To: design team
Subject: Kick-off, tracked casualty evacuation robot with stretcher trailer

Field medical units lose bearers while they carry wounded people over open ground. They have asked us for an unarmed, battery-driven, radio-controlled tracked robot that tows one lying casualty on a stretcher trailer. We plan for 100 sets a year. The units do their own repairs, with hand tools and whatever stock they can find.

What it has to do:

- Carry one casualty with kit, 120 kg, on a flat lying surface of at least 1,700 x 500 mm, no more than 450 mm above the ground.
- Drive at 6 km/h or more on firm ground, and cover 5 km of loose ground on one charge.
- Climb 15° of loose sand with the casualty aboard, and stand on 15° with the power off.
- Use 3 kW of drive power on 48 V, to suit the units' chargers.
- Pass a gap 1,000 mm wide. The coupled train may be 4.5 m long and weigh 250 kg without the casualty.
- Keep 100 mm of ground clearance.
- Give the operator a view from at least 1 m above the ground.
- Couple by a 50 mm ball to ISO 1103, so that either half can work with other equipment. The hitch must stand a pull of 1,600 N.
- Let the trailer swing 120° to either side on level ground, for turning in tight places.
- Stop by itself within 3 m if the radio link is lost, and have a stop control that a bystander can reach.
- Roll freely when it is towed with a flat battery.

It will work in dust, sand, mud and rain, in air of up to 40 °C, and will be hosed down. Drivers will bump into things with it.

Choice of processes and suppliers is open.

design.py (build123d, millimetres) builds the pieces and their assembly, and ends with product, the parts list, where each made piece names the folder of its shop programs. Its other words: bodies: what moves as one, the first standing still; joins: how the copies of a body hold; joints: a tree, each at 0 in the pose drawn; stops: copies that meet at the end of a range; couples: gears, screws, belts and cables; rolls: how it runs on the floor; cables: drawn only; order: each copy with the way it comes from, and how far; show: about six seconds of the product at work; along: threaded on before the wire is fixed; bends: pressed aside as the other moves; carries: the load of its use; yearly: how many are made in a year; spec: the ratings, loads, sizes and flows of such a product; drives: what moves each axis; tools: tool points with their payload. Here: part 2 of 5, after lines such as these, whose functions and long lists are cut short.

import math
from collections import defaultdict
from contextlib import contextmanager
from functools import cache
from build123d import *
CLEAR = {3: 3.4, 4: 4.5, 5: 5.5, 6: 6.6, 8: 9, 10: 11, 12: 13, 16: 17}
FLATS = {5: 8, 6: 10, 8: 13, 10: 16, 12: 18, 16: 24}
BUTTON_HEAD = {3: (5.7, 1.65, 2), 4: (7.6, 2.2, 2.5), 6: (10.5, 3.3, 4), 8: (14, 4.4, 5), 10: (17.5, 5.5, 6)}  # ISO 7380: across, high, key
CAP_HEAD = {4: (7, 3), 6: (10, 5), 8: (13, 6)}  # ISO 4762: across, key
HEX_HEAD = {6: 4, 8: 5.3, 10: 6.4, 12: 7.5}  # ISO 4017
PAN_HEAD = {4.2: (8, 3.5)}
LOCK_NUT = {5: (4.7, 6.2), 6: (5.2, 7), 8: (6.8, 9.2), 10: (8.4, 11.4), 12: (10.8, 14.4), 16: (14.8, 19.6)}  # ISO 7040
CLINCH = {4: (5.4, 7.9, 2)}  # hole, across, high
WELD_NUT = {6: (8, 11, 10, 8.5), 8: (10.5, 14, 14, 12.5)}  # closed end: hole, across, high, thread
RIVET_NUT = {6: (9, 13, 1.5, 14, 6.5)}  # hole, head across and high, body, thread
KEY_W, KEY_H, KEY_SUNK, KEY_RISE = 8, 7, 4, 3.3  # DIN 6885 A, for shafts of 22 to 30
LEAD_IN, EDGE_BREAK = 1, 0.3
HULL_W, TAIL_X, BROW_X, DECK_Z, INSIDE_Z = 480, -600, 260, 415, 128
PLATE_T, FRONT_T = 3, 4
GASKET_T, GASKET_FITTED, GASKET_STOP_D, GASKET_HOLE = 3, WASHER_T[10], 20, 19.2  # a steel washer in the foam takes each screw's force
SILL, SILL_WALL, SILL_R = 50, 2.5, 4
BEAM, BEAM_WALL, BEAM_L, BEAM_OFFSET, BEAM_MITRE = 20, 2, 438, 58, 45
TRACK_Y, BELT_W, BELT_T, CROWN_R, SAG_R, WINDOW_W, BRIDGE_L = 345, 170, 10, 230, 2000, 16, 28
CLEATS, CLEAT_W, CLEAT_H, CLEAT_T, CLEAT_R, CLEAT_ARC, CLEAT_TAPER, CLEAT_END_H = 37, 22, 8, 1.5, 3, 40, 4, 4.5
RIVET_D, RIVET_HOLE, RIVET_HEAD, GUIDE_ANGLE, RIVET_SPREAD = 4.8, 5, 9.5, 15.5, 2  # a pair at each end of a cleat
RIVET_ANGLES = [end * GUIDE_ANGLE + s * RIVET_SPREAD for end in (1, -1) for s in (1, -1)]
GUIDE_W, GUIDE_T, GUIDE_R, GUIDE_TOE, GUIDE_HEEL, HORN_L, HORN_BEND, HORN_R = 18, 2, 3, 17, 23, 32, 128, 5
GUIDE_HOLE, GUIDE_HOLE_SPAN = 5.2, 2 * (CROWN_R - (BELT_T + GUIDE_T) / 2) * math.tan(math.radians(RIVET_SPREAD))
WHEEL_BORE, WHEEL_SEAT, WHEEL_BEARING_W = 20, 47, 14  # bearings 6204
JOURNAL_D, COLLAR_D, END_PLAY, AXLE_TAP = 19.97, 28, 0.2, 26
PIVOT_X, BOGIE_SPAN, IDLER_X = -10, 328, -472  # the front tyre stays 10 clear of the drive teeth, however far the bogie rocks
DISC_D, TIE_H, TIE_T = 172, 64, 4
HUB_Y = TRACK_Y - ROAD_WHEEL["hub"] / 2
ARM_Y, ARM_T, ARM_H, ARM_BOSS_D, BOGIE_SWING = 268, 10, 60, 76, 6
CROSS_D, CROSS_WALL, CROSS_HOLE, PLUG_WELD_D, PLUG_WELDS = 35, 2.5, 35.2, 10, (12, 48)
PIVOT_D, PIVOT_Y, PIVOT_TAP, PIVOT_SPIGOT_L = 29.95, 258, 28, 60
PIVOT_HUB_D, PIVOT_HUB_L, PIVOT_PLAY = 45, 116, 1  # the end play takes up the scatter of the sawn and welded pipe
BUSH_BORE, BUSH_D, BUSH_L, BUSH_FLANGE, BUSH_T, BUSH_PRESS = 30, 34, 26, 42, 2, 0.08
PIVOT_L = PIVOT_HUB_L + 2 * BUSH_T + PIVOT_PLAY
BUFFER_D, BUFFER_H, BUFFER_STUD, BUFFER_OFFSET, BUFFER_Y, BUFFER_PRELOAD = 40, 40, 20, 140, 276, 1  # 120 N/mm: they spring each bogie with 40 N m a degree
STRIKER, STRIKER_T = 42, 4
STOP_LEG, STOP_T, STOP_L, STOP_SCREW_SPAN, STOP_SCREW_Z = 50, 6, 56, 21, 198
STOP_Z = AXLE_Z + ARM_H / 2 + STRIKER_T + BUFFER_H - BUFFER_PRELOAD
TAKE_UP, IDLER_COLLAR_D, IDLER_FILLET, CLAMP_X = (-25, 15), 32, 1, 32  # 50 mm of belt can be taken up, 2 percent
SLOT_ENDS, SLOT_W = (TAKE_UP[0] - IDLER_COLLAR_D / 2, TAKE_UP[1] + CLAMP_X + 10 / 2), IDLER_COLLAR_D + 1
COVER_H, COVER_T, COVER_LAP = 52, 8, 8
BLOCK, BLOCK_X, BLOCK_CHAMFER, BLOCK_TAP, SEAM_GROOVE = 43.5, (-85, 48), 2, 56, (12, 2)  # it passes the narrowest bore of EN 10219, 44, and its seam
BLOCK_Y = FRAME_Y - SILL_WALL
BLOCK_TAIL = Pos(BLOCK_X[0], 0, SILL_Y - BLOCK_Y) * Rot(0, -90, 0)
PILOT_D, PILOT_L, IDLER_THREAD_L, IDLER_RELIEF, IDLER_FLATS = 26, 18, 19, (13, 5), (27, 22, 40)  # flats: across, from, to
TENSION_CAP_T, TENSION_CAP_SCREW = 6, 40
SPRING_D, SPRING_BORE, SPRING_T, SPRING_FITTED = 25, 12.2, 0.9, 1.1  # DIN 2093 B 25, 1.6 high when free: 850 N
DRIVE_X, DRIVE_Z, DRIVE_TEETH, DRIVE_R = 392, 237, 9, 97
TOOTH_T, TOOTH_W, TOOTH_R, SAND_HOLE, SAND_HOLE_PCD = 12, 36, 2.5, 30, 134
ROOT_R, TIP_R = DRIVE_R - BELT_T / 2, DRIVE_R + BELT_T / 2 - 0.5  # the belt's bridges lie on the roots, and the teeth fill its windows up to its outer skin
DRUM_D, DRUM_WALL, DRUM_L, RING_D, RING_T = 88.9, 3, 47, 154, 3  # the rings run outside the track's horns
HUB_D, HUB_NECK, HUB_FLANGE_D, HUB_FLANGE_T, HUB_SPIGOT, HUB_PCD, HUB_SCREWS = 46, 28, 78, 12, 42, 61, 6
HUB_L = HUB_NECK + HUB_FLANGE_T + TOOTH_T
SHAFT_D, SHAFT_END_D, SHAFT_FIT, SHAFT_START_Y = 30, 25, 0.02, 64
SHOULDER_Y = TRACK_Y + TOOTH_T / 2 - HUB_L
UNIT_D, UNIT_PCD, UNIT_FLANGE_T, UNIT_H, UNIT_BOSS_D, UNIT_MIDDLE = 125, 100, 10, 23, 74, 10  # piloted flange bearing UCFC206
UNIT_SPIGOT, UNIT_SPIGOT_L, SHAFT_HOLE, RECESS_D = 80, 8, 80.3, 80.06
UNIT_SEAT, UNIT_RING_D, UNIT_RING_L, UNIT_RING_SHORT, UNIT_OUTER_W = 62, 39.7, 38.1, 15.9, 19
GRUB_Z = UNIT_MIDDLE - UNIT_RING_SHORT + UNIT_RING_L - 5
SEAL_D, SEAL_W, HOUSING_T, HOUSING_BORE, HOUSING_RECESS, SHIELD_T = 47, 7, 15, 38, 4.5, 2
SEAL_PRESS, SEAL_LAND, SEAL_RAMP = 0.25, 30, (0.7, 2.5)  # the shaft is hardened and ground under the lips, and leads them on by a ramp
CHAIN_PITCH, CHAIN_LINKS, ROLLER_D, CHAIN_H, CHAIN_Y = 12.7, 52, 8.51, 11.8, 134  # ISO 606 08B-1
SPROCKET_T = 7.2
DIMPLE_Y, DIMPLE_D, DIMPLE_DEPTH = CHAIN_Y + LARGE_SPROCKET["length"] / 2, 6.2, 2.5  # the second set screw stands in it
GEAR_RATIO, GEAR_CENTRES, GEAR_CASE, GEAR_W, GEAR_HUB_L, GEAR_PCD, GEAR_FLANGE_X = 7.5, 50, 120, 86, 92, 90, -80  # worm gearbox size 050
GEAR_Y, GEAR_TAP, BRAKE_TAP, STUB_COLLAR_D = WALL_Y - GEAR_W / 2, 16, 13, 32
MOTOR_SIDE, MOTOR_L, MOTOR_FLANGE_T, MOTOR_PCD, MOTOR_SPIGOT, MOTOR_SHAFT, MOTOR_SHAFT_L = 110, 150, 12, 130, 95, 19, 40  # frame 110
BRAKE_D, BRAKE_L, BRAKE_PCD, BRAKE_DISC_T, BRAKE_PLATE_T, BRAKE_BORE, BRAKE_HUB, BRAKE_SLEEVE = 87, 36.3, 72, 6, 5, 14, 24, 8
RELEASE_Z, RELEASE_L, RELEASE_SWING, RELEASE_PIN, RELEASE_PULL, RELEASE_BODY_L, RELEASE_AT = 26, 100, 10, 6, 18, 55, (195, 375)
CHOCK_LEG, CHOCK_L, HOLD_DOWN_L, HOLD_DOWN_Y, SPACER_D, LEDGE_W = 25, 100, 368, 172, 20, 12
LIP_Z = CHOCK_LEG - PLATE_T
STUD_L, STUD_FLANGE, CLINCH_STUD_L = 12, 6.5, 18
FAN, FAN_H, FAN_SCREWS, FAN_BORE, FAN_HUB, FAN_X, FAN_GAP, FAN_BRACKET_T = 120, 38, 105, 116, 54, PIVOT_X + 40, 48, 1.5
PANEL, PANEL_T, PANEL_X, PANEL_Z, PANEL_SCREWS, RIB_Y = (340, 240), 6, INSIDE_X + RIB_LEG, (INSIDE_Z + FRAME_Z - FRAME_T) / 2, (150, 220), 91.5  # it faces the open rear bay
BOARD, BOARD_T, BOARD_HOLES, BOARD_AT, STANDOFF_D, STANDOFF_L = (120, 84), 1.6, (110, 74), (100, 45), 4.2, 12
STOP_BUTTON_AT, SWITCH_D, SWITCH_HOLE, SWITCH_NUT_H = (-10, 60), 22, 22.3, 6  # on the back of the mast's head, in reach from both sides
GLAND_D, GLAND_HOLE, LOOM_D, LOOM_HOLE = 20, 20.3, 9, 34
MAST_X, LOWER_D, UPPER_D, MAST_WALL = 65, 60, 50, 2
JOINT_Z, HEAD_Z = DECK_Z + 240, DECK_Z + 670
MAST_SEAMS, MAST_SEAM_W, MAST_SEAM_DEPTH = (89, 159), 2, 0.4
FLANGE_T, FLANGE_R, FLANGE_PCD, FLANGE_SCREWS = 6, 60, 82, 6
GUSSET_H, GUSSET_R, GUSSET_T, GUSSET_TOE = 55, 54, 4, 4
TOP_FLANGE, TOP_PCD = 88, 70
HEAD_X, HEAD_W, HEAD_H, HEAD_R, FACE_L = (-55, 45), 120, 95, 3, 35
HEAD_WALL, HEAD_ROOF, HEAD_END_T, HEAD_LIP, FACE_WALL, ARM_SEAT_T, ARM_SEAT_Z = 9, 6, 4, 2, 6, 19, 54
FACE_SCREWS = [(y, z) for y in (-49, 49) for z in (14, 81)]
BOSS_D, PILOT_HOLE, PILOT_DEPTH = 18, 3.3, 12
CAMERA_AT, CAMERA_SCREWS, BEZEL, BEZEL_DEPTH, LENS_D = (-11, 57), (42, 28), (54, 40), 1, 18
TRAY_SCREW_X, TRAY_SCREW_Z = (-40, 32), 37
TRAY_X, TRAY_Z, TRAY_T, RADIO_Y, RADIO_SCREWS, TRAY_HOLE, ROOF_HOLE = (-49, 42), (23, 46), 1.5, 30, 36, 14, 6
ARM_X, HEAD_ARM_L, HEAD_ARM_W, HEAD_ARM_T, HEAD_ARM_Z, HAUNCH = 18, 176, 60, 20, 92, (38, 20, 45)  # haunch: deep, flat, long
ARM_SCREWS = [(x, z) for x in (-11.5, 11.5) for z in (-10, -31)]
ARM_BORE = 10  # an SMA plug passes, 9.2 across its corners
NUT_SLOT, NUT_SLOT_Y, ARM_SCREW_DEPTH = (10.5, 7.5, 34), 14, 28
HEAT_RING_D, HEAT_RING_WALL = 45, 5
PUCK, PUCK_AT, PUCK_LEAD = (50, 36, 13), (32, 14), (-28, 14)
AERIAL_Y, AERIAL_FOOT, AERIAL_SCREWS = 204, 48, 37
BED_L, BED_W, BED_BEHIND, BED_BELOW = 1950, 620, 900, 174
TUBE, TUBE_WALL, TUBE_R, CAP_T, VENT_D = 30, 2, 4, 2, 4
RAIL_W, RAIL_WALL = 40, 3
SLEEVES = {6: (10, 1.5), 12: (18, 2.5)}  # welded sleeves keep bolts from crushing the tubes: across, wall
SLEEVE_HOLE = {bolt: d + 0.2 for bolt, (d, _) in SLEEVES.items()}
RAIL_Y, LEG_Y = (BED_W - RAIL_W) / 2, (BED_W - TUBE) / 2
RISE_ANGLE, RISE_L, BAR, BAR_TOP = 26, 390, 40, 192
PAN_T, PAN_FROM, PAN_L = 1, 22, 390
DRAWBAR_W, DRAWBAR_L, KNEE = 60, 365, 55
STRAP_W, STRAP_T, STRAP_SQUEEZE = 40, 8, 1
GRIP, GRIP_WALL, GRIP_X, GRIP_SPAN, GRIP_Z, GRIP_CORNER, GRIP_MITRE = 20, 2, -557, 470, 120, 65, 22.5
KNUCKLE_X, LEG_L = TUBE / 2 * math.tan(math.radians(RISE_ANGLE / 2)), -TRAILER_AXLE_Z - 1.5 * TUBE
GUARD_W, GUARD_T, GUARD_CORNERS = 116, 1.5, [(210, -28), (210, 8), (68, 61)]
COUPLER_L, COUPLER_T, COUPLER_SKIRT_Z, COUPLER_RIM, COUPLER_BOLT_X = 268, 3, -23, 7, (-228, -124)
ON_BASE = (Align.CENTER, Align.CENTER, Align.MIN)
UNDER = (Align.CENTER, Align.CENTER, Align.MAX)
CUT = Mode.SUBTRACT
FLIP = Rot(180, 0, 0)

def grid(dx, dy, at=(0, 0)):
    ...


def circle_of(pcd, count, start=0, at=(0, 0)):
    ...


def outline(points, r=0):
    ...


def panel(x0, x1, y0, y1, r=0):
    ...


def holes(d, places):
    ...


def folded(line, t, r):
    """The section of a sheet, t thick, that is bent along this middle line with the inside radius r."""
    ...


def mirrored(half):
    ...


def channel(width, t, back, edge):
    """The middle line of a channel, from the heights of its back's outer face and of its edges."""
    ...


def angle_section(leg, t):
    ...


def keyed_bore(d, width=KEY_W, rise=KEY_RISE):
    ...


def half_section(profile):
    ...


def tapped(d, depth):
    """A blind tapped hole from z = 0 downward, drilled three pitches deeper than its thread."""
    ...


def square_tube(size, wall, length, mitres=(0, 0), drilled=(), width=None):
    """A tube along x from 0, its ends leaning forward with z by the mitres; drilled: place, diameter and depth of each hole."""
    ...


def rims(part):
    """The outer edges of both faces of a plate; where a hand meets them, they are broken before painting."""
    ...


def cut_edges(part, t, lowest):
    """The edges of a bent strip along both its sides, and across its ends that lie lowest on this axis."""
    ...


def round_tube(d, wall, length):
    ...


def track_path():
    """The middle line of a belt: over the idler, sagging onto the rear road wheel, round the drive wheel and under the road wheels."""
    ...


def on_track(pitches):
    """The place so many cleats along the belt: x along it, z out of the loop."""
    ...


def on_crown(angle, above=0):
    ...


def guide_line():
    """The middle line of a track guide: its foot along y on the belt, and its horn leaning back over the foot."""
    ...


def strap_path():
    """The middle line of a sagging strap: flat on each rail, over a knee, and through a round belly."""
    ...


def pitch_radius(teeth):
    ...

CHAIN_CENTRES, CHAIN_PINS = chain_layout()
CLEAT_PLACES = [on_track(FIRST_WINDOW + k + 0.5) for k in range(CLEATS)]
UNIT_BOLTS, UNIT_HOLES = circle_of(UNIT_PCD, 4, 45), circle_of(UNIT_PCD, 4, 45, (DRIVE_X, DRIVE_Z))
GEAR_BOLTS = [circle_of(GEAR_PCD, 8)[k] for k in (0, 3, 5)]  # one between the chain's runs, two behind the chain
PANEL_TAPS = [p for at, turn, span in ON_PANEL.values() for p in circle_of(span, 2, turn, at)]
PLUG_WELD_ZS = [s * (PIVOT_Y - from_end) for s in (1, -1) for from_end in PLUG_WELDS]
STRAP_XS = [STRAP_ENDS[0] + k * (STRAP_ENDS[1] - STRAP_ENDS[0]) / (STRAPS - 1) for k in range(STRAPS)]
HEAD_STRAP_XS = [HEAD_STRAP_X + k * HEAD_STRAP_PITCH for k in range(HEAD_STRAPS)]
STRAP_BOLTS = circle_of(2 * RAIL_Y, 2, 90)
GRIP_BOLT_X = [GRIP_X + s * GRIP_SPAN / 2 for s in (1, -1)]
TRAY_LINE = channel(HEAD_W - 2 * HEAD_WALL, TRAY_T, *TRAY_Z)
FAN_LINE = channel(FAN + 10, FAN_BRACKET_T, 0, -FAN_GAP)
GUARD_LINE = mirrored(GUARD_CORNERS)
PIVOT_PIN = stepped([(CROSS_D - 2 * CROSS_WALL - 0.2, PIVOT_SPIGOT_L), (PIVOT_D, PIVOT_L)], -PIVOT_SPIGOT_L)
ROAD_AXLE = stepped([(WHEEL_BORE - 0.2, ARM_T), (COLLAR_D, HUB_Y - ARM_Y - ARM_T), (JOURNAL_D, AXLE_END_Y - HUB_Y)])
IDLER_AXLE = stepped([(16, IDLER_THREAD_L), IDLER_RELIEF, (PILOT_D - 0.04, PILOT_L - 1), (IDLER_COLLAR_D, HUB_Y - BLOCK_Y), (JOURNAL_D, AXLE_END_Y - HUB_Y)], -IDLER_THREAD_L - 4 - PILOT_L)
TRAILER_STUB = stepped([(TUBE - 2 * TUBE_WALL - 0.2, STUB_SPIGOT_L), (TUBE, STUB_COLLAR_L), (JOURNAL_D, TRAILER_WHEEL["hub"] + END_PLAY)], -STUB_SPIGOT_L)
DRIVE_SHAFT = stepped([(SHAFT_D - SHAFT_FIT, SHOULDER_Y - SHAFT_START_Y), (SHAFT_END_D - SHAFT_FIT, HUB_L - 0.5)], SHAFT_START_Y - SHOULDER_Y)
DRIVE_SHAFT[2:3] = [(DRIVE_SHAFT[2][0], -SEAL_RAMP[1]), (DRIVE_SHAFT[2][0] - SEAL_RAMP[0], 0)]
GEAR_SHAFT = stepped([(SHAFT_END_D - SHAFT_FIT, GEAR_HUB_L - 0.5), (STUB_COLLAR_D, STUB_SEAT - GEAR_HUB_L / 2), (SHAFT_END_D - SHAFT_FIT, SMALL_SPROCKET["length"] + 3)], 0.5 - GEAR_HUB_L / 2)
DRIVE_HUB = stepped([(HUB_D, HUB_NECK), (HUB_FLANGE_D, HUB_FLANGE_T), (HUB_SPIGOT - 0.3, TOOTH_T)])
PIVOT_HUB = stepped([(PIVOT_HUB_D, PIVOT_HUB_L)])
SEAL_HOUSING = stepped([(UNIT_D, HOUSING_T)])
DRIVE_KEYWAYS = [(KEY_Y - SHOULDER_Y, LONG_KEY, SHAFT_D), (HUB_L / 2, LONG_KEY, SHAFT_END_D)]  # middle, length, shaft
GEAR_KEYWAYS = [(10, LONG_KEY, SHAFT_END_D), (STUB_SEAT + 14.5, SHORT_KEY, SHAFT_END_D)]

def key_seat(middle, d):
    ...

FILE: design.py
# ================================================================ tracks
def make_track_belt():
    """Flat conveyor belting, punched between the cleats, which draw it to their crown."""
    spread = 2 * CROWN_R * math.tan(BELT_W / 2 / CROWN_R)
    with BuildPart() as windows:
        Box(track_path().length, WINDOW_W, 2 * DECK_Z)
        with Locations(*CLEAT_PLACES):
            Box(BRIDGE_L, BELT_W, 3 * BELT_T, mode=CUT)
    with BuildPart() as belt:
        with BuildSketch(Plane(on_track(0) * Plane.YZ.location)):
            with Locations((0, -CROWN_R)):
                Circle(CROWN_R + BELT_T / 2)
                Circle(CROWN_R - BELT_T / 2, mode=CUT)
            add(outline([(0, -CROWN_R), (spread, CROWN_R), (-spread, CROWN_R)]), mode=Mode.INTERSECT)
        sweep(path=track_path())
        add(windows.part, mode=CUT)
        with Locations(*[place * on_crown(angle) for place in CLEAT_PLACES for angle in RIVET_ANGLES]):
            Cylinder(RIVET_HOLE / 2, 2 * BELT_T, mode=CUT)
    return belt.part


def make_track_guide():
    """One stands under each end of a cleat and clamps the belt to it; their horns run on both sides of the tyres"""
    with BuildPart() as guide:
        extrude(Plane.YZ * folded(guide_line(), GUIDE_T, GUIDE_R), GUIDE_W / 2, both=True)
        fillet(guide.edges().filter_by(lambda e: abs(e.length - GUIDE_T) < 0.01), HORN_R)
        extrude(holes(GUIDE_HOLE, circle_of(GUIDE_HOLE_SPAN, 2, 90)), GUIDE_T, mode=CUT)
    return guide.part


def cleat_axis():
    return Axis((0, 0, -CROWN_R), (1, 0, 0))


def make_cleat():
    with BuildPart() as cleat:
        section = folded(channel(CLEAT_W, CLEAT_T, 0, CLEAT_H), CLEAT_T, CLEAT_R)
        revolve(Plane(on_crown(-CLEAT_ARC / 2, BELT_T / 2) * Plane.XZ.location) * section, cleat_axis(), CLEAT_ARC)
        for s in (1, -1):  # the ribs fall away toward both ends
            corners = [on_crown(s * (CLEAT_ARC / 2 + turn), BELT_T / 2 + high).position for turn, high in ((-CLEAT_TAPER, CLEAT_H + 1), (0.1, CLEAT_END_H), (0.1, 2 * CLEAT_H))]
            extrude(Plane.YZ * outline([(corner.Y, corner.Z) for corner in corners]), CLEAT_W, both=True, mode=CUT)
        with Locations(*[on_crown(angle, BELT_T / 2) for angle in RIVET_ANGLES]):
            Cylinder(RIVET_HOLE / 2, CLEAT_H, mode=CUT)
    return cleat.part


# ================================================================ bogies and tensioners
def make_cross_pipe():
    with BuildPart() as pipe:
        Cylinder(CROSS_D / 2, 2 * PIVOT_Y)
        Hole(CROSS_D / 2 - CROSS_WALL)
        extrude(Plane.YZ * holes(PLUG_WELD_D, [(0, z) for z in PLUG_WELD_ZS]), CROSS_D, both=True, mode=CUT)
    return pipe.part


def make_pivot_pin():
    with BuildPart() as pin:
        revolve(half_section(PIVOT_PIN), Axis.Z)
        with Locations((0, 0, PIVOT_L)):
            add(tapped(12, PIVOT_TAP), mode=CUT)
    return pin.part


def make_striker():
    with BuildPart() as striker:
        with BuildSketch():
            RectangleRounded(STRIKER, STRIKER, 3)
        extrude(amount=STRIKER_T)
    return striker.part


def make_bogie_arm():
    with BuildPart() as arm:
        with BuildSketch():
            SlotCenterToCenter(BOGIE_SPAN, ARM_H)
            Circle(ARM_BOSS_D / 2)
            Circle(PIVOT_HUB_D / 2 + 0.1, mode=CUT)
            add(holes(WHEEL_BORE, circle_of(BOGIE_SPAN, 2)), mode=CUT)
        extrude(amount=ARM_T)
        chamfer(rims(arm), EDGE_BREAK)
    return arm.part


def make_bogie_hub():
    with BuildPart() as hub:
        revolve(half_section(PIVOT_HUB), Axis.Z)
        Hole(BUSH_D / 2)
        chamfer(hub.edges().filter_by(GeomType.CIRCLE).group_by(SortBy.RADIUS)[0], LEAD_IN / 2)
    return hub.part


def wheel_axle(profile):
    with BuildPart() as axle:
        revolve(half_section(profile), Axis.Z)
        with Locations((0, 0, profile[-1][1])):
            add(tapped(10, AXLE_TAP), mode=CUT)
    return axle.part


def make_road_axle():
    return wheel_axle(ROAD_AXLE)


def make_idler_axle():
    across, z0, z1 = IDLER_FLATS
    with BuildPart() as axle:
        add(wheel_axle(IDLER_AXLE))
        fillet(axle.edges().filter_by(GeomType.CIRCLE).filter_by(lambda e: -0.01 < e.arc_center.Z < HUB_Y - BLOCK_Y + 0.01 and e.radius < IDLER_COLLAR_D / 2 - 1), IDLER_FILLET)
        with Locations(*[(s * (across + IDLER_COLLAR_D) / 2, 0, (z0 + z1) / 2) for s in (1, -1)]):
            Box(IDLER_COLLAR_D, IDLER_COLLAR_D, z1 - z0, mode=CUT)
    return axle.part


def make_bogie_plate():
    with BuildPart() as plate:
        with BuildSketch() as blank:
            add(holes(DISC_D, circle_of(BOGIE_SPAN, 2)))
            Rectangle(BOGIE_SPAN, TIE_H)
            fillet(blank.vertices().filter_by(lambda v: abs(abs(v.Y) - TIE_H / 2) < 0.01), 10)
            add(holes(CLEAR[10], circle_of(BOGIE_SPAN, 2)), mode=CUT)
        extrude(amount=TIE_T)
        chamfer(rims(plate), EDGE_BREAK)
    return plate.part


def make_stop_bracket():
    with BuildPart() as bracket:
        extrude(Plane.YZ * angle_section(STOP_LEG, STOP_T), STOP_L / 2, both=True)
        extrude(holes(CLEAR[8], [(0, BUFFER_Y - HULL_W / 2)]), STOP_T, mode=CUT)
        extrude(Plane.XZ * holes(CLEAR[8], circle_of(STOP_SCREW_SPAN, 2, at=(0, STOP_Z + STOP_T - STOP_SCREW_Z))), -STOP_T, mode=CUT)
    return bracket.part


def make_slide_block():
    with BuildPart() as block:
        extrude(panel(*BLOCK_X, -BLOCK / 2, BLOCK / 2), -BLOCK)
        chamfer(block.edges().filter_by(Axis.X), BLOCK_CHAMFER)
        extrude(Plane.XY.offset(-BLOCK) * panel(*BLOCK_X, -SEAM_GROOVE[0] / 2, SEAM_GROOVE[0] / 2), SEAM_GROOVE[1], mode=CUT)
        CounterBoreHole(16 / 2, PILOT_D / 2, PILOT_L)
        chamfer(block.edges().filter_by(GeomType.CIRCLE).sort_by(Axis.Z)[-1], IDLER_FILLET)
        with Locations((CLAMP_X, 0, 0)):
            add(tapped(10, AXLE_TAP), mode=CUT)
        with Locations(BLOCK_TAIL):
            add(tapped(12, BLOCK_TAP), mode=CUT)
    return block.part


def make_slot_cover():
    """It bridges the slot under the clamp bolt, moves with the idler and laps the slot at both ends of the take-up"""
    with BuildPart() as cover:
        with BuildSketch():
            add(panel(SLOT_ENDS[0] - TAKE_UP[1] - COVER_LAP, SLOT_ENDS[1] - TAKE_UP[0] + COVER_LAP, -COVER_H / 2, COVER_H / 2, 10))
            Circle(IDLER_COLLAR_D / 2 + 0.2, mode=CUT)
            add(holes(CLEAR[10], [(CLAMP_X, 0)]), mode=CUT)
        extrude(amount=COVER_T)
    return cover.part


def make_tension_cap():
    near, far = SILL / 2, TENSION_CAP_SCREW + 12
    with BuildPart() as cap:
        with BuildSketch():
            add(outline([(-near, -near), (far, -near), (far, 12), (12, far), (-near, far)], 5))
            Circle(6.15, mode=CUT)
            add(holes(CLEAR[6], [(TENSION_CAP_SCREW, 0), (0, TENSION_CAP_SCREW)]), mode=CUT)
        extrude(amount=TENSION_CAP_T)
    return cap.part


# ================================================================ track drives
def make_drive_shaft():
    with BuildPart() as shaft:
        revolve(half_section(DRIVE_SHAFT), Axis.Z)
        with Locations((0, 0, DRIVE_SHAFT[-1][1])):
            add(tapped(10, AXLE_TAP), mode=CUT)
        with Locations(Pos(DIMPLE_DEPTH - SHAFT_D / 2, 0, DIMPLE_Y - SHOULDER_Y) * Rot(0, 90, 0)):
            Cylinder(DIMPLE_D / 2, DIMPLE_DEPTH, align=UNDER, mode=CUT)
            Cone(DIMPLE_D / 2, 0, 0.3 * DIMPLE_D, align=ON_BASE, mode=CUT)
        for middle, length, d in DRIVE_KEYWAYS:
            with BuildSketch(key_seat(middle, d)):
                SlotOverall(length, KEY_W)
            extrude(amount=KEY_H, mode=CUT)
    return shaft.part


def make_gearbox_shaft():
    with BuildPart() as shaft:
        revolve(half_section(GEAR_SHAFT), Axis.Z)
        with Locations(Pos(0, 0, GEAR_SHAFT[0][1]) * FLIP):
            add(tapped(10, AXLE_TAP), mode=CUT)
        for middle, length, d in GEAR_KEYWAYS:
            with BuildSketch(key_seat(middle, d)):
                SlotOverall(length, KEY_W)
            extrude(amount=KEY_H, mode=CUT)
    return shaft.part


def make_drive_hub():
    with BuildPart() as hub:
        revolve(half_section(DRIVE_HUB), Axis.Z)
        Hole(SHAFT_END_D / 2)
        chamfer(hub.edges().filter_by(GeomType.CIRCLE).group_by(SortBy.RADIUS)[0], LEAD_IN / 2)
        extrude(keyed_bore(SHAFT_END_D), HUB_L, mode=CUT)
        extrude(holes(8, circle_of(HUB_PCD, HUB_SCREWS, 30)), HUB_L, mode=CUT)
    return hub.part


def make_tooth_plate():
    """Four teeth at a time push on the belt's plies, with 1.7 MPa at rated pull. Their flanks lean 11 degrees, well under the angle at which rubber slips, so the belt doesn't climb."""
    with BuildSketch() as tooth:
        Circle(TIP_R)
        add(panel(0, 2 * TIP_R, -TOOTH_W / 2, TOOTH_W / 2), mode=Mode.INTERSECT)
        fillet(tooth.vertices().filter_by(lambda v: v.X > ROOT_R and abs(v.Y) > 1), TOOTH_R)
    with BuildPart() as plate:
        with BuildSketch():
            Circle(ROOT_R)
            with PolarLocations(0, DRIVE_TEETH):
                add(tooth.sketch)
            Circle(HUB_SPIGOT / 2, mode=CUT)
            add(holes(SAND_HOLE, circle_of(SAND_HOLE_PCD, DRIVE_TEETH)), mode=CUT)
            add(holes(CLEAR[8], circle_of(HUB_PCD, HUB_SCREWS, 30)), mode=CUT)
        extrude(amount=TOOTH_T)
    return plate.part


def make_wheel_drum():
    return round_tube(DRUM_D, DRUM_WALL, DRUM_L)


def make_wheel_ring():
    with BuildPart() as ring:
        Cylinder(RING_D / 2, RING_T, align=ON_BASE)
        Hole(DRUM_D / 2 - DRUM_WALL)
    return ring.part


def make_seal_housing():
    """Its recess sits on the bearing's spigot, which centres the seal on the shaft"""
    with BuildPart() as housing:
        revolve(half_section(SEAL_HOUSING), Axis.Z)
        with Locations((0, 0, HOUSING_T)):
            CounterBoreHole(HOUSING_BORE / 2, SEAL_D / 2, SEAL_W + 1)
        Cylinder(RECESS_D / 2, HOUSING_RECESS, align=ON_BASE, mode=CUT)
        chamfer([housing.edges().group_by(Axis.Z)[end].sort_by(SortBy.RADIUS)[0] for end in (0, -1)], LEAD_IN / 2)
        extrude(holes(CLEAR[10], UNIT_BOLTS), HOUSING_T, mode=CUT)
    return housing.part


def make_sand_shield():
    with BuildPart() as shield:
        with BuildSketch():
            Circle(UNIT_D / 2)
            Circle(SHAFT_D / 2 + 0.75, mode=CUT)
            add(holes(CLEAR[10], UNIT_BOLTS), mode=CUT)
        extrude(amount=SHIELD_T)
    return shield.part


def make_sheath_stop():
    """It lies under the brake's screws and holds the sheath of the release cable"""
    with BuildPart() as stop:
        with BuildSketch():
            Circle(BRAKE_D / 2)
            SlotCenterPoint((RELEASE_L / 2, 0), (RELEASE_L, 0), 16)
            Circle(BRAKE_PCD / 2 - 8, mode=CUT)
            add(holes(CLEAR[4], [*circle_of(BRAKE_PCD, 3), (RELEASE_L, 0)]), mode=CUT)
        extrude(amount=PLATE_T)
    return stop.part


# ================================================================ carriers of the electrics
def make_battery_pad():
    with BuildPart() as pad:
        with BuildSketch():
            RectangleRounded(LEDGE_W - 2, CHOCK_L, 2)
        extrude(amount=GASKET_T)  # the battery's ledge squeezes it by a third
    return pad.part


def make_hold_down():
    with BuildPart() as bar:
        Box(HOLD_DOWN_L, BEAM, BEAM)
        extrude(holes(CLEAR[8], circle_of(2 * HOLD_DOWN_Y, 2)), BEAM, both=True, mode=CUT)
    return bar.part


def make_hold_down_spacer():
    return round_tube(SPACER_D, (SPACER_D - 8) / 2, LIP_Z)


def make_fan_bracket():
    with BuildPart() as bracket:
        extrude(Plane.YZ * folded(FAN_LINE, FAN_BRACKET_T, FAN_BRACKET_T), FAN / 2 + 3, both=True)
        with BuildSketch():
            Circle(FAN_BORE / 2 - 3)
            add(holes(CLINCH[4][0], grid(FAN_SCREWS, FAN_SCREWS)))
        extrude(amount=-FAN_BRACKET_T, mode=CUT)
    return bracket.part


def make_electrics_panel():
    with BuildPart() as plate:
        with BuildSketch():
            RectangleRounded(*PANEL, 6)
            add(holes(CLEAR[6] + 1, grid(*PANEL_SCREWS)), mode=CUT)  # wide, for the play of the welded ribs
            add(holes(STANDOFF_D, grid(*BOARD_HOLES, BOARD_AT)), mode=CUT)
            add(holes(4, PANEL_TAPS), mode=CUT)
        extrude(amount=PANEL_T)
    return plate.part


def make_control_board():
    with BuildPart() as board:
        with BuildSketch():
            Rectangle(*BOARD)
            add(holes(3.2, grid(*BOARD_HOLES)), mode=CUT)
        extrude(amount=BOARD_T)
    return board.part


# ================================================================ mast and head
def make_mast_flange(bore=LOOM_HOLE):
    with BuildPart() as flange:
        with BuildSketch() as blank:
            RegularPolygon(FLANGE_R, FLANGE_SCREWS, rotation=30)
            fillet(blank.vertices(), 16)
            Circle(bore / 2, mode=CUT)
            add(holes(CLEAR[6], circle_of(FLANGE_PCD, FLANGE_SCREWS)), mode=CUT)
        extrude(amount=FLANGE_T)
    return flange.part


def make_socket_flange():
    return make_mast_flange(GLAND_HOLE)


def make_head_flange():
    with BuildPart() as flange:
        with BuildSketch():
            RectangleRounded(TOP_FLANGE, TOP_FLANGE, 12)
            Circle(LOOM_HOLE / 2, mode=CUT)
            add(holes(CLEAR[6], circle_of(TOP_PCD, 4)), mode=CUT)
        extrude(amount=FLANGE_T)
    return flange.part


def make_lower_mast():
    with BuildPart() as mast:
        add(round_tube(LOWER_D, MAST_WALL, JOINT_Z - DECK_Z - 2 * FLANGE_T))
        with BuildSketch(Plane.XZ):
            with Locations(*[(LOWER_D / 2, z) for z in MAST_SEAMS]):
                Rectangle(2 * MAST_SEAM_DEPTH, MAST_SEAM_W)
        revolve(axis=Axis.Z, mode=CUT)
    return mast.part


def make_upper_mast():
    return round_tube(UPPER_D, MAST_WALL, HEAD_Z - JOINT_Z - 2 * FLANGE_T)


def gusset(base, height):
    with BuildPart() as rib:
        extrude(outline([(0, 0), (base, 0), (base, GUSSET_TOE), (GUSSET_TOE, height), (0, height)]), GUSSET_T)
    return rib.part


def make_lower_gusset():
    return gusset(GUSSET_R - LOWER_D / 2, GUSSET_H)


def make_upper_gusset():
    return gusset(GUSSET_R - UPPER_D / 2, GUSSET_H)


def head_section(inset=0):
    return panel(inset - HEAD_W / 2, HEAD_W / 2 - inset, inset, HEAD_H - inset, HEAD_R)


def head_room():
    """The hollow of the head seen from ahead: narrower where the arms are bolted on, and with a rib in each lower corner."""
    wide, narrow = HEAD_W / 2 - HEAD_WALL, HEAD_W / 2 - ARM_SEAT_T
    rib = [(narrow + 2, HEAD_WALL), (narrow + 2, TRAY_Z[0] - 2), (wide, TRAY_Z[0] - 2)]
    return outline(mirrored([*rib, (wide, TRAY_Z[1] + 1), (narrow, ARM_SEAT_Z), (narrow, HEAD_H - HEAD_ROOF)]))


def make_head_box():
    rear, front = Plane.YZ.offset(HEAD_X[0]), Plane.YZ.offset(HEAD_X[1])
    with BuildPart() as box:
        extrude(rear * head_section(), HEAD_X[1] - HEAD_X[0])
        extrude(rear.offset(HEAD_END_T) * head_room(), HEAD_X[1] - HEAD_X[0], mode=CUT)
        extrude(front * head_section(HEAD_LIP), -GASKET_FITTED, mode=CUT)
        extrude(front * holes(PILOT_HOLE, FACE_SCREWS), -PILOT_DEPTH, mode=CUT)
        with BuildSketch(Plane.XZ):
            add(holes(CLEAR[6], [(ARM_X + x, HEAD_ARM_Z + z) for x, z in ARM_SCREWS]))
            add(holes(ARM_BORE, [(ARM_X, HEAD_ARM_Z - HEAD_ARM_T / 2)]))
            add(holes(CLEAR[4], [(x, TRAY_SCREW_Z) for x in TRAY_SCREW_X]))
        extrude(amount=HEAD_W, both=True, mode=CUT)
        with BuildSketch():
            Circle(HEAT_RING_D / 2 + 0.3)
            add(holes(CLEAR[6], circle_of(TOP_PCD, 4)))
        extrude(amount=HEAD_WALL, mode=CUT)
        extrude(Plane.XY.offset(HEAD_H) * holes(ROOF_HOLE, [PUCK_LEAD]), -HEAD_ROOF, mode=CUT)
        extrude(rear * holes(SWITCH_HOLE, [STOP_BUTTON_AT]), HEAD_END_T, mode=CUT)
    return box.part


def make_head_gasket():
    with BuildPart() as gasket:
        with BuildSketch():
            add(head_section(HEAD_LIP + 0.3))
            add(head_room(), mode=CUT)
            add(holes(CLEAR[4], FACE_SCREWS), mode=CUT)
        extrude(amount=GASKET_T)
    return gasket.part


def make_head_face():
    front = Plane.YZ.offset(FACE_L)
    with BuildPart() as face:
        extrude(Plane.YZ * head_section(), FACE_L)
        fillet(face.edges().group_by(Axis.X)[-1], HEAD_R - 0.5)
        extrude(Plane.YZ * head_section(FACE_WALL), FACE_L - HEAD_END_T, mode=CUT)
        extrude(Plane.YZ * holes(BOSS_D, FACE_SCREWS), FACE_L - HEAD_END_T)
        with BuildSketch(front):
            with Locations(CAMERA_AT):
                RectangleRounded(*BEZEL, 3)
            add(holes(9, FACE_SCREWS))
        extrude(amount=-BEZEL_DEPTH, mode=CUT)
        with BuildSketch(front):
            add(holes(CLEAR[4], FACE_SCREWS + grid(*CAMERA_SCREWS, CAMERA_AT)))
            add(holes(LENS_D + 1, [CAMERA_AT]))
        extrude(amount=-FACE_L, mode=CUT)
    return face.part


def make_head_arm():
    deep, flat, long = HAUNCH
    aerial = (0, AERIAL_Y - HEAD_W / 2)
    with BuildPart() as arm:
        extrude(Plane.YZ * outline([(0, 0), (0, -deep), (flat, -deep), (long, -HEAD_ARM_T), (HEAD_ARM_L, -HEAD_ARM_T), (HEAD_ARM_L, 0)]), HEAD_ARM_W / 2, both=True)
        fillet(arm.edges().filter_by(Axis.Z).group_by(Axis.Y)[-1], 5)
        fillet(arm.edges().group_by(Axis.Z)[-1].filter_by(lambda e: e.center().Y > 1), 1.5)
        extrude(Plane.XZ * holes(ARM_BORE, [(0, -HEAD_ARM_T / 2)]), -aerial[1], mode=CUT)
        extrude(holes(28, [aerial]), 3 - HEAD_ARM_T, mode=CUT)  # room for the coaxial plug
        extrude(holes(PILOT_HOLE, grid(AERIAL_SCREWS, AERIAL_SCREWS, aerial)), -15, mode=CUT)
        extrude(Plane.XZ * holes(CLEAR[6], ARM_SCREWS), -ARM_SCREW_DEPTH, mode=CUT)
        with Locations(*[(x, NUT_SLOT_Y, -deep) for x, _ in ARM_SCREWS[::2]]):
            Box(*NUT_SLOT, align=(Align.CENTER, Align.MIN, Align.MIN), mode=CUT)
    return arm.part

def make_radio_tray():
    with BuildPart() as tray:
        extrude(Plane.YZ.offset(TRAY_X[0]) * folded(TRAY_LINE, TRAY_T, TRAY_T), TRAY_X[1] - TRAY_X[0], dir=(1, 0, 0))
        extrude(Plane.XZ * holes(CLINCH[4][0], [(x, TRAY_SCREW_Z) for x in TRAY_SCREW_X]), HEAD_W, both=True, mode=CUT)
        with BuildSketch():
            Circle(TRAY_HOLE / 2)
            add(holes(CLEAR[3], grid(RADIO_SCREWS, 2 * RADIO_Y)))
        extrude(amount=HEAD_H, mode=CUT)
    return tray.part


def make_heat_ring():
    """It leads the radios' heat from their tray down into the steel mast"""
    return round_tube(HEAT_RING_D, HEAT_RING_WALL, TRAY_Z[0])


# ================================================================ trailer
def vent(x, size=TUBE):
    return Pos(x, 0, -size / 2) * FLIP, VENT_D, TUBE_WALL


def make_bed_rail():
    straps = [(Pos(BED_L + x, 0, TUBE / 2), RIVET_NUT[6][0], RAIL_WALL) for x in STRAP_XS]
    grips = [(Pos(BED_L + x, -RAIL_W / 2, 0) * Rot(90, 0, 0), SLEEVE_HOLE[6], RAIL_W) for x in GRIP_BOLT_X]
    return square_tube(TUBE, RAIL_WALL, BED_L + KNUCKLE_X, (0, -RISE_ANGLE / 2), straps + grips, RAIL_W)


def make_riser():
    straps = [(Pos(x, 0, TUBE / 2), RIVET_NUT[6][0], RAIL_WALL) for x in HEAD_STRAP_XS]
    return square_tube(TUBE, RAIL_WALL, (RISE_L - KNUCKLE_X) / math.cos(math.radians(RISE_ANGLE)), (RISE_ANGLE / 2, RISE_ANGLE), straps, RAIL_W)


def make_front_bar():
    return square_tube(BAR, TUBE_WALL, BED_W, drilled=[vent(BED_W / 4, BAR)])


def make_drawbar():
    bolts = [(Pos(BED_BEHIND + x - RISE_L - BAR, -DRAWBAR_W / 2, 0) * Rot(90, 0, 0), SLEEVE_HOLE[12], DRAWBAR_W) for x in COUPLER_BOLT_X]
    return square_tube(BAR, TUBE_WALL, DRAWBAR_L, drilled=[*bolts, vent(BAR, BAR)], width=DRAWBAR_W)


def make_drawbar_sleeve():
    return round_tube(*SLEEVES[12], DRAWBAR_W)


def make_rail_sleeve():
    return round_tube(*SLEEVES[6], RAIL_W)


def make_grip_sleeve():
    return round_tube(*SLEEVES[6], GRIP)


def make_cross_tube():
    return square_tube(TUBE, TUBE_WALL, BED_W, drilled=[vent(BED_W / 2)])


def make_end_tube():
    return square_tube(TUBE, TUBE_WALL, BED_W - 2 * RAIL_W, drilled=[vent(BED_W / 2 - RAIL_W)])


def make_axle_leg():
    return square_tube(TUBE, TUBE_WALL, LEG_L, drilled=[vent(LEG_L / 2)])


def tube_cap(size, width=None):
    with BuildPart() as cap:
        with BuildSketch():
            RectangleRounded((width or size) - 2, size - 2, TUBE_R - 1)
        extrude(amount=CAP_T)
    return cap.part


def make_tube_cap():
    return tube_cap(TUBE)


def make_rail_cap():
    return tube_cap(TUBE, RAIL_W)


def make_bar_cap():
    return tube_cap(BAR)


def make_drawbar_cap():
    return tube_cap(BAR, DRAWBAR_W)


def make_grip_cap():
    return tube_cap(GRIP)


def make_knee():
    return gusset(KNEE, KNEE)


def make_head_pan():
    with BuildPart() as pan:
        extrude(panel(PAN_FROM, PAN_FROM + PAN_L, -RAIL_Y, RAIL_Y, 3), PAN_T)
        chamfer(rims(pan), EDGE_BREAK)
    return pan.part


def make_trailer_stub():
    return wheel_axle(TRAILER_STUB)


def make_mudguard():
    with BuildPart() as guard:
        extrude(Plane.XZ * folded(GUARD_LINE, GUARD_T, GUARD_T), GUARD_W / 2, both=True)
        chamfer(cut_edges(guard, GUARD_T, Axis.Z), EDGE_BREAK)
    return guard.part


def make_mudguard_wall():
    """It stiffens the mudguard and keeps the casualty's legs off the tyre"""
    with BuildPart() as wall:
        with BuildSketch():
            add(outline(GUARD_LINE))
            add(folded(GUARD_LINE, GUARD_T, GUARD_T), mode=CUT)
            add(panel(-BED_W, BED_W, -TUBE / 3, BED_W), mode=Mode.INTERSECT)
        extrude(amount=GUARD_T)
    return wall.part


def strap_outline():
    with BuildSketch() as strap:
        SlotOverall(BED_W, STRAP_W, rotation=90)
        add(holes(CLEAR[6], STRAP_BOLTS), mode=CUT)
    return strap.sketch


def make_taut_strap():
    with BuildPart() as strap:
        extrude(strap_outline(), STRAP_T)
    return strap.part


def make_sagging_strap():
    """It is cut flat, a little longer than the bed is wide, and hangs between the rails."""
    with BuildPart() as strap:
        with BuildSketch(Plane.YZ):
            trace(strap_path().edges(), STRAP_T)
        extrude(amount=STRAP_W, both=True)
        extrude(strap_outline(), BED_W, both=True, mode=Mode.INTERSECT)
    return strap.part


def make_grip_leg():
    return square_tube(GRIP, GRIP_WALL, TUBE + GRIP_Z - GRIP_CORNER, (0, GRIP_MITRE), [(Pos(TUBE / 2, -GRIP / 2, 0) * Rot(90, 0, 0), SLEEVE_HOLE[6], GRIP)])


def make_grip_corner():
    return square_tube(GRIP, GRIP_WALL, GRIP_CORNER * math.sqrt(2), (-GRIP_MITRE, GRIP_MITRE))


def make_grip_bar():
    return square_tube(GRIP, GRIP_WALL, GRIP_SPAN - 2 * GRIP_CORNER, (-GRIP_MITRE, GRIP_MITRE), [vent(GRIP, GRIP)])


# ================================================================ bought: fasteners
def hexagon(flats):
    with BuildSketch() as sketch:
        RegularPolygon(flats / 2, 6, major_radius=False)
    return sketch.sketch


def make_button_screw(d, length):
    across, high, key = BUTTON_HEAD[d]
    with BuildPart() as screw:
        with BuildSketch(Plane.XZ):
            with BuildLine():
                Polyline((0.6 * key, high), (0, high), (0, -length), (d / 2, -length), (d / 2, 0), (across / 2, 0), (across / 2, 0.15 * high))
                RadiusArc((0.6 * key, high), (across / 2, 0.15 * high), 0.6 * across)
            make_face()
        revolve(axis=Axis.Z)
        extrude(Plane.XY.offset(high) * hexagon(key), -0.6 * high, mode=CUT)
    return screw.part


def make_cap_screw(d, length):
    across, key = CAP_HEAD[d]
    with BuildPart() as screw:
        Cylinder(across / 2, d, align=ON_BASE)
        Cylinder(d / 2, length, align=UNDER)
        extrude(Plane.XY.offset(d) * hexagon(key), -0.55 * d, mode=CUT)
    return screw.part


def make_hex_bolt(d, length):
    with BuildPart() as bolt:
        extrude(hexagon(FLATS[d]), HEX_HEAD[d])
        Cylinder(d / 2, length, align=UNDER)
    return bolt.part


def make_tapping_screw(d, length):
    across, high = PAN_HEAD[d]
    with BuildPart() as screw:
        revolve(half_section([(0.1 * d, -length), (d / 2, 0.8 * d - length), (d / 2, 0), (across / 2, 0), (across / 2, 0.58 * high), (0.33 * across, high)]), Axis.Z)
        with Locations(Pos(0, 0, high), Pos(0, 0, high) * Rot(0, 0, 90)):
            Box(d, d / 5, high, mode=CUT)
    return screw.part


def make_set_screw(d, length):
    with BuildPart() as screw:
        Cylinder(d / 2, length, align=UNDER)
        extrude(hexagon(d / 2), -d / 2, mode=CUT)
    return screw.part


def make_lock_nut(d):
    body, high = LOCK_NUT[d]
    with BuildPart() as nut:
        extrude(hexagon(FLATS[d]), body)
        Cylinder(0.45 * FLATS[d], high, align=ON_BASE)
        Hole(d / 2)
    return nut.part


def make_nut(d):
    with BuildPart() as nut:
        extrude(hexagon(FLATS[d]), LOCK_NUT[d][0])
        Hole(d / 2)
    return nut.part


def make_clinch_nut(d):
    shank, across, high = CLINCH[d]
    with BuildPart() as nut:
        Cylinder(across / 2, high, align=ON_BASE)
        Cylinder(shank / 2, 0.9, align=UNDER)
        Hole(d / 2)
    return nut.part


def make_weld_nut(d):
    hole, across, high, depth = WELD_NUT[d]
    with BuildPart() as nut:
        Cylinder(across / 2, high, align=ON_BASE)
        chamfer(nut.edges().group_by(Axis.Z)[-1], 2.5)
        Cylinder(hole / 2 - 0.15, 0.9, align=UNDER)
        Cylinder(d / 2, 2 * depth, mode=CUT)
    return nut.part


def make_rivet_nut(d):
    """As sold; setting folds its neck to a collar behind the wall"""
    hole, across, high, length, tapped_l = RIVET_NUT[d]
    with BuildPart() as nut:
        Cylinder(across / 2, high, align=ON_BASE)
        Cylinder(hole / 2 - 0.05, length, align=UNDER)
        chamfer(nut.edges().group_by(Axis.Z)[0], EDGE_BREAK)
        with Locations((0, 0, high)):
            CounterBoreHole(d / 2, 0.6 * d, high + length - tapped_l)
    return nut.part


def make_disc_spring():
    with BuildPart() as spring:
        revolve(Plane.XZ * outline([(SPRING_D / 2, 0), (SPRING_D / 2, SPRING_T), (SPRING_BORE / 2, SPRING_FITTED), (SPRING_BORE / 2, SPRING_FITTED - SPRING_T)]), Axis.Z)
    return spring.part


def make_panel_nut(d, flats):
    with BuildPart() as nut:
        extrude(hexagon(flats), SWITCH_NUT_H)
        Hole(d / 2)
    return nut.part


def make_sleeve(bore, d, length):
    """A washer or standoff."""
    return round_tube(d, (d - bore) / 2, length)


def make_weld_stud():
    with BuildPart() as stud:
        revolve(half_section([(STUD_FLANGE / 2, -0.02), (STUD_FLANGE / 2, 1), (5 / 2, 1), (5 / 2, STUD_L)]), Axis.Z)  # the flange melts into the sheet
    return stud.part


def make_clinch_stud():
    """Its ribbed head is pressed flush into the sheet"""
    with BuildPart() as stud:
        Cylinder(5 / 2, CLINCH_STUD_L, align=UNDER)
        Cylinder(5.06 / 2, PLATE_T, align=UNDER)
    return stud.part


def make_blind_rivet(d, head, grip):
    r = d / 2
    with BuildPart() as rivet:
        revolve(half_section([(r, -grip - d), (1.45 * r, -grip - 0.8 * r), (1.3 * r, -grip), (r, -grip), (r, 0), (head / 2, 0), (head / 2, 0.3 * r), (r, 0.8 * r)]), Axis.Z)
        Cylinder(0.6 * r, grip, mode=CUT)  # the mandrel breaks off inside
    return rivet.part


def make_key(length):
    with BuildPart() as key:
        with BuildSketch():
            SlotOverall(length, KEY_W)
        extrude(amount=KEY_H)
    return key.part


def make_bush():
    with BuildPart() as bush:
        Cylinder(BUSH_FLANGE / 2, BUSH_T, align=ON_BASE)
        Cylinder((BUSH_D + BUSH_PRESS) / 2, BUSH_L - BUSH_T, align=UNDER)
        Hole(BUSH_BORE / 2)
    return bush.part


def make_buffer_stud():
    with BuildPart() as stud:
        Cylinder(BUFFER_D / 2, 2, align=ON_BASE)
        Cylinder(8 / 2, BUFFER_STUD, align=UNDER)
    return stud.part


def make_buffer_rubber():
    with BuildPart() as rubber:
        with Locations((0, 0, BUFFER_H)):
            Cylinder(BUFFER_D / 2, BUFFER_H - 2, align=UNDER)
    return rubber.part


# ================================================================ bought: wheels, about their middle
def make_rim(bead, rim, lip, hub, solid=False, **_):
    r, w, seat, end = bead / 2, rim / 2, WHEEL_SEAT / 2, hub / 2 - 1
    half = [(r, w), (r + lip, w), (r + lip, w + 2.5), (r - 2, w + 2.5), (r - 4, w - 10), (r - 12, w - 14), (r - 16, 2), (seat + 3, 2), (seat + 3, end),
            (seat, end), (seat, end - WHEEL_BEARING_W), (seat - 2, end - WHEEL_BEARING_W)]
    with BuildPart() as wheel:
        revolve(Plane.XZ * outline([*half, *[(x, -z) for x, z in half[::-1]]]), Axis.Z)
        with BuildSketch():  # bolts through the two halves
            with PolarLocations(bead / 4 + 4, 4, 45):
                RegularPolygon(FLATS[8] / 2, 6, major_radius=False)
        extrude(amount=8, both=True)
        if not solid:
            with Locations((0, r - 24, 0)):  # valve
                Cylinder(4, w + 2, align=ON_BASE)
    return wheel.part


def make_wheel_bearings(hub, **_):
    """Both bearings as one piece that stands with the axle; their outer rings turn with the rim"""
    with BuildPart() as bearings:
        Cylinder(WHEEL_BORE / 2 + 3.5, hub)  # inner rings and their spacer tube
        with Locations(*[(0, 0, s * (hub / 2 - 1 - WHEEL_BEARING_W / 2)) for s in (1, -1)]):
            Cylinder(WHEEL_SEAT / 2, WHEEL_BEARING_W)
        Hole(WHEEL_BORE / 2)
        chamfer(bearings.edges().filter_by(GeomType.CIRCLE).group_by(SortBy.RADIUS)[0], IDLER_FILLET)
    return bearings.part


def make_tyre(d, width, bead, rim, lip, shoulder, grooves=0, solid=False, **_):
    top, r, w = d / 2, bead / 2, width / 2
    waist = top - shoulder
    with BuildPart() as tyre:
        with BuildSketch(Plane.XZ):
            with BuildLine():
                ThreePointArc((waist, -w), (top, 0), (waist, w))
                RadiusArc((waist, w), (r + lip + 1, rim / 2 + 2), -0.5 * width)
                Polyline((r + lip + 1, rim / 2 + 2), (r + lip + 1, rim / 2), (r, rim / 2), (r, -rim / 2), (r + lip + 1, -rim / 2), (r + lip + 1, -rim / 2 - 2))
                RadiusArc((r + lip + 1, -rim / 2 - 2), (waist, -w), -0.5 * width)
            make_face()
            air = [(r - 1, rim / 2 - 10), (waist - 4, w - 7), (top - 13, 0.35 * w)]
            if not solid:
                add(outline([*[(x, -y) for x, y in air], *air[::-1]]), mode=CUT)
            if grooves:
                crown = (w ** 2 + shoulder ** 2) / (2 * shoulder)
                with Locations((top - crown, 0)):
                    with PolarLocations(crown, grooves, -35, 70, endpoint=True):
                        Rectangle(6, 2.5, mode=CUT)
        revolve(axis=Axis.Z)
    return tyre.part


# ================================================================ bought: drives
def make_bearing_housing():
    with BuildPart() as housing:
        with BuildSketch():
            Circle(UNIT_D / 2)
            add(holes(12, UNIT_BOLTS), mode=CUT)
        extrude(amount=UNIT_FLANGE_T)
        Cylinder(UNIT_SPIGOT / 2, UNIT_SPIGOT_L, align=UNDER)
        with Locations((0, 0, UNIT_FLANGE_T)):
            Cone(UNIT_BOSS_D / 2 - 0.5, 0.46 * UNIT_BOSS_D, UNIT_H - UNIT_FLANGE_T, align=ON_BASE)
        with Locations(Pos(0, 0, (UNIT_FLANGE_T + UNIT_H) / 2 + 1) * Rot(90, 0, 0)):  # grease nipple
            Cylinder(3.5, UNIT_BOSS_D / 2 + 8, align=ON_BASE)
        with Locations((0, 0, UNIT_MIDDLE)):
            Sphere(UNIT_SEAT / 2 + 0.05, mode=CUT)
    return housing.part


def make_bearing_outer_ring():
    with BuildPart() as ring:
        with Locations((0, 0, UNIT_MIDDLE)):
            Sphere(UNIT_SEAT / 2)
            Cylinder(UNIT_SEAT, UNIT_OUTER_W, mode=Mode.INTERSECT)
            Cylinder(UNIT_RING_D / 2 + 0.05, UNIT_OUTER_W, mode=CUT)
    return ring.part


def make_bearing_inner_ring():
    """Its grub screw stands at -x."""
    with BuildPart() as ring:
        with Locations((0, 0, UNIT_MIDDLE - UNIT_RING_SHORT)):
            Cylinder(UNIT_RING_D / 2, UNIT_RING_L, align=ON_BASE)
        Cylinder(SHAFT_D / 2, 3 * UNIT_RING_L, mode=CUT)
        extrude(Plane.YZ * holes(6, [(0, GRUB_Z)]), -UNIT_RING_D, mode=CUT)
    return ring.part


def make_shaft_seal():
    r, rim = SHAFT_D / 2, (SEAL_D + SEAL_PRESS) / 2
    with BuildPart() as seal:
        revolve(Plane.XZ * outline([(r, 0.3), (r + 1.5, 0), (rim, 0), (rim, SEAL_W), (rim - 2, SEAL_W), (rim - 2, 2), (r + 3, 2), (r + 3, SEAL_W - 0.5), (r + 1.5, SEAL_W - 0.5), (r - 0.2, 5), (r + 1.4, 1.8)]), Axis.Z)
    return seal.part


def make_sprocket(teeth, tip, bore, hub, length, screws):
    p, seat = pitch_radius(teeth), 0.505 * ROLLER_D
    with BuildSketch() as gap:
        with Locations((p, 0)):
            Circle(seat)
        add(outline([(p - seat / 2, -0.866 * seat), (p + seat, -1.732 * seat), (p + seat, 1.732 * seat), (p - seat / 2, 0.866 * seat)]))
    with BuildPart() as sprocket:
        with BuildSketch():
            Circle(tip / 2)
            with PolarLocations(0, teeth):
                add(gap.sketch, mode=CUT)
        extrude(amount=SPROCKET_T / 2, both=True)
        Cylinder(hub / 2, length - SPROCKET_T / 2, align=ON_BASE)
        extrude(keyed_bore(bore), length, both=True, mode=CUT)
        for turn in screws:  # the first set screw stands over the key
            extrude(Plane.YZ.rotated((0, 0, turn)) * holes(6, [(0, length / 2)]), hub / 2, mode=CUT)
    return sprocket.part


def make_chain():
    links = [Location((p + q) / 2, (0, 0, math.degrees(math.atan2(q.Y - p.Y, q.X - p.X)))) for p, q in zip(CHAIN_PINS, CHAIN_PINS[1:] + CHAIN_PINS[:1])]
    inside, plate, pin_d, pin_l = 7.75, 1.6, 4.45, 17
    with BuildPart() as chain:
        for row, z in ((links[::2], inside / 2), (links[1::2], inside / 2 + plate + 0.2)):
            with BuildSketch(Plane.XY.offset(z), Plane.XY.offset(-z - plate)):
                with Locations(*row):
                    SlotCenterToCenter(CHAIN_PITCH, CHAIN_H)
        extrude(amount=plate)
        with Locations(*CHAIN_PINS):
            Cylinder(ROLLER_D / 2, inside)
            Cylinder(pin_d / 2, pin_l)
    return chain.part


def worm_blank(play=0):
    r, hub = 12 + play, 17.5 + play
    return Plane.XY.offset(GEAR_CENTRES) * outline([(GEAR_FLANGE_X + 4 - play, 0), (50 + play, 0), (50 + play, r), (-34 + play, r), (-34 + play, hub + 3), (-44 - play, hub + 3), (-44 - play, hub), (GEAR_FLANGE_X + 4 - play, hub)])


def wheel_blank(play=0):
    r, hub, w, end = GEAR_CENTRES - 12.5 + 10 * play, 18 + play, 12 + play, GEAR_HUB_L / 2
    return outline([(0, -end), (hub, -end), (hub, -w), (r, -w), (r, w), (hub, w), (hub, end), (0, end)])


WORM_AXIS = Axis((0, 0, GEAR_CENTRES), (1, 0, 0))
MOTOR_FACE = Plane((GEAR_FLANGE_X, 0, GEAR_CENTRES), x_dir=(0, 0, 1), z_dir=(-1, 0, 0))


def make_gearbox_case():
    with BuildPart() as case:
        extrude(Plane.XZ * panel(-GEAR_CASE / 2, GEAR_CASE / 2, -GEAR_CASE / 2, GEAR_CENTRES + 34, 12), GEAR_W / 2 - 6, both=True)
        extrude(Plane.XZ * holes(GEAR_PCD + 18, [(0, 0)]), GEAR_W / 2, both=True)
        with Locations((0, 0, GEAR_CENTRES + 34)):  # cooling ribs
            with GridLocations(0, 12, 1, 5):
                Box(GEAR_CASE, 6, 12, mode=CUT)
        extrude(MOTOR_FACE * holes(54, [(0, 0)]), -25)
        with BuildSketch(MOTOR_FACE):
            RectangleRounded(MOTOR_SIDE, MOTOR_SIDE, 8)
            add(holes(8, circle_of(MOTOR_PCD, 4, 45)), mode=CUT)
        extrude(amount=-MOTOR_FLANGE_T)
        extrude(MOTOR_FACE * holes(MOTOR_SPIGOT + 0.1, [(0, 0)]), -4, mode=CUT)
        revolve(worm_blank(0.05), WORM_AXIS, mode=CUT)
        revolve(wheel_blank(0.08), Axis.Y, mode=CUT)
        for s in (1, -1):
            extrude(Plane.XZ.offset(s * GEAR_W / 2) * holes(8, GEAR_BOLTS), -s * GEAR_TAP, mode=CUT)
    return case.part


def make_gearbox_worm():
    with BuildPart() as worm:
        revolve(worm_blank(), WORM_AXIS)
        extrude(MOTOR_FACE * keyed_bore(MOTOR_SHAFT, 6, 2.8), -MOTOR_SHAFT_L - 1, mode=CUT)
    return worm.part


def make_gearbox_wheel():
    with BuildPart() as wheel:
        revolve(wheel_blank().rotate(Axis.X, 90), Axis.Z)
        extrude(keyed_bore(SHAFT_END_D), GEAR_HUB_L, both=True, mode=CUT)
    return wheel.part


def rotor_blank(play=0):
    return half_section([(MOTOR_SHAFT / 2, -MOTOR_SHAFT_L), (MOTOR_SHAFT / 2, -3.5), (10 + play, -3.5), (10 + play, 24 - play), (28 + 10 * play, 24 - play), (28 + 10 * play, MOTOR_L - 30 + play),
                         (8.5 + play, MOTOR_L - 30 + play), (8.5 + play, MOTOR_L), (BRAKE_BORE / 2, MOTOR_L), (BRAKE_BORE / 2, MOTOR_L + 24)])


def make_motor_stator():
    """The flange lies on z = 0, the terminal box at +x."""
    with BuildPart() as motor:
        with BuildSketch():
            RectangleRounded(MOTOR_SIDE, MOTOR_SIDE, 8)
            add(holes(CLEAR[8], circle_of(MOTOR_PCD, 4, 45)), mode=CUT)
        extrude(amount=MOTOR_FLANGE_T)
        with BuildSketch() as frame:
            Rectangle(MOTOR_SIDE, MOTOR_SIDE)
            chamfer(frame.vertices(), 30)
        extrude(amount=MOTOR_L)
        Cylinder(MOTOR_SPIGOT / 2, 3, align=UNDER)
        with Locations((MOTOR_SIDE / 2, 0, MOTOR_L - 30)):
            Box(44, 56, 50)
        revolve(rotor_blank(0.05), Axis.Z, mode=CUT)
        extrude(Plane.XY.offset(MOTOR_L) * holes(4, circle_of(BRAKE_PCD, 3)), -BRAKE_TAP, mode=CUT)
    return motor.part


def make_motor_rotor():
    with BuildPart() as rotor:
        revolve(rotor_blank(), Axis.Z)
        extrude(Plane.XY.offset(-6) * keyed_bore(MOTOR_SHAFT, 6, 2.5), -30)
        extrude(Plane.XY.offset(MOTOR_L + 2) * keyed_bore(BRAKE_BORE, 5, 2), 18)
    return rotor.part


def make_brake_body():
    with BuildPart() as body:
        with Locations((0, 0, BRAKE_L)):
            Cylinder(BRAKE_D / 2, BRAKE_L - BRAKE_DISC_T - BRAKE_PLATE_T - 0.2, align=UNDER)
        extrude(holes(BRAKE_SLEEVE, circle_of(BRAKE_PCD, 3)), BRAKE_L)
        extrude(holes(4.3, circle_of(BRAKE_PCD, 3)), BRAKE_L, mode=CUT)
        Hole(BRAKE_HUB / 2 + 0.5)
        for s in (1, -1):
            extrude(Plane.XZ.offset(s * BRAKE_D / 2) * holes(RELEASE_PIN + 0.1, [(0, RELEASE_Z)]), -s * RELEASE_PIN, mode=CUT)
    return body.part


def make_brake_release():
    """The yoke that frees the brake for towing, about its two pins."""
    inside = BRAKE_D / 2 + 2
    with BuildPart() as lever:
        Cylinder(inside + 3, 10)
        with Locations((-RELEASE_PIN, 0, 0)):
            Box(BRAKE_D, 2 * BRAKE_D, 10, align=(Align.MAX, Align.CENTER, Align.CENTER), mode=CUT)
        extrude(Plane.YZ * holes(8, [(0, 0)]), RELEASE_L + 6)
        Cylinder(inside, BRAKE_L, mode=CUT)
        for s in (1, -1):
            extrude(Plane.XZ.offset(s * (BRAKE_D / 2 - RELEASE_PIN + 0.1)) * holes(RELEASE_PIN, [(0, 0)]), s * (RELEASE_PIN + 3))
    return lever.part


def make_release_body():
    with BuildPart() as body:
        revolve(half_section([(9, -RELEASE_BODY_L), (9, -13), (SWITCH_D / 2, -13), (SWITCH_D / 2, 0), (15, 0), (15, 6)]), Axis.Z)
        revolve(half_section([(6.05, -30), (6.05, RELEASE_PULL - 26), (4.05, RELEASE_PULL - 26), (4.05, 6)]), Axis.Z, mode=CUT)
    return body.part


def make_release_handle():
    """A quarter turn locks it where it stands; the lock stays undrawn"""
    with BuildPart() as handle:
        revolve(half_section([(6, -30), (6, -26), (4, -26), (4, 36)]), Axis.Z)
        extrude(Plane.XZ * panel(-35, 35, 32, 48, 6), 7, both=True)
    return handle.part


def make_brake_plate():
    with BuildPart() as plate:
        with BuildSketch(Plane.XY.offset(BRAKE_DISC_T)):
            Circle(BRAKE_D / 2 - 0.5)
            Circle(BRAKE_HUB / 2 + 0.5, mode=CUT)
            add(holes(BRAKE_SLEEVE + 0.4, circle_of(BRAKE_PCD, 3)), mode=CUT)
        extrude(amount=BRAKE_PLATE_T)
    return plate.part


def make_brake_disc():
    with BuildPart() as disc:
        Cylinder((BRAKE_PCD - BRAKE_SLEEVE) / 2 - 1, BRAKE_DISC_T, align=ON_BASE)
        Cylinder(BRAKE_HUB / 2, 18, align=ON_BASE)
        extrude(keyed_bore(BRAKE_BORE, 5, 2.3), BRAKE_L, mode=CUT)
    return disc.part
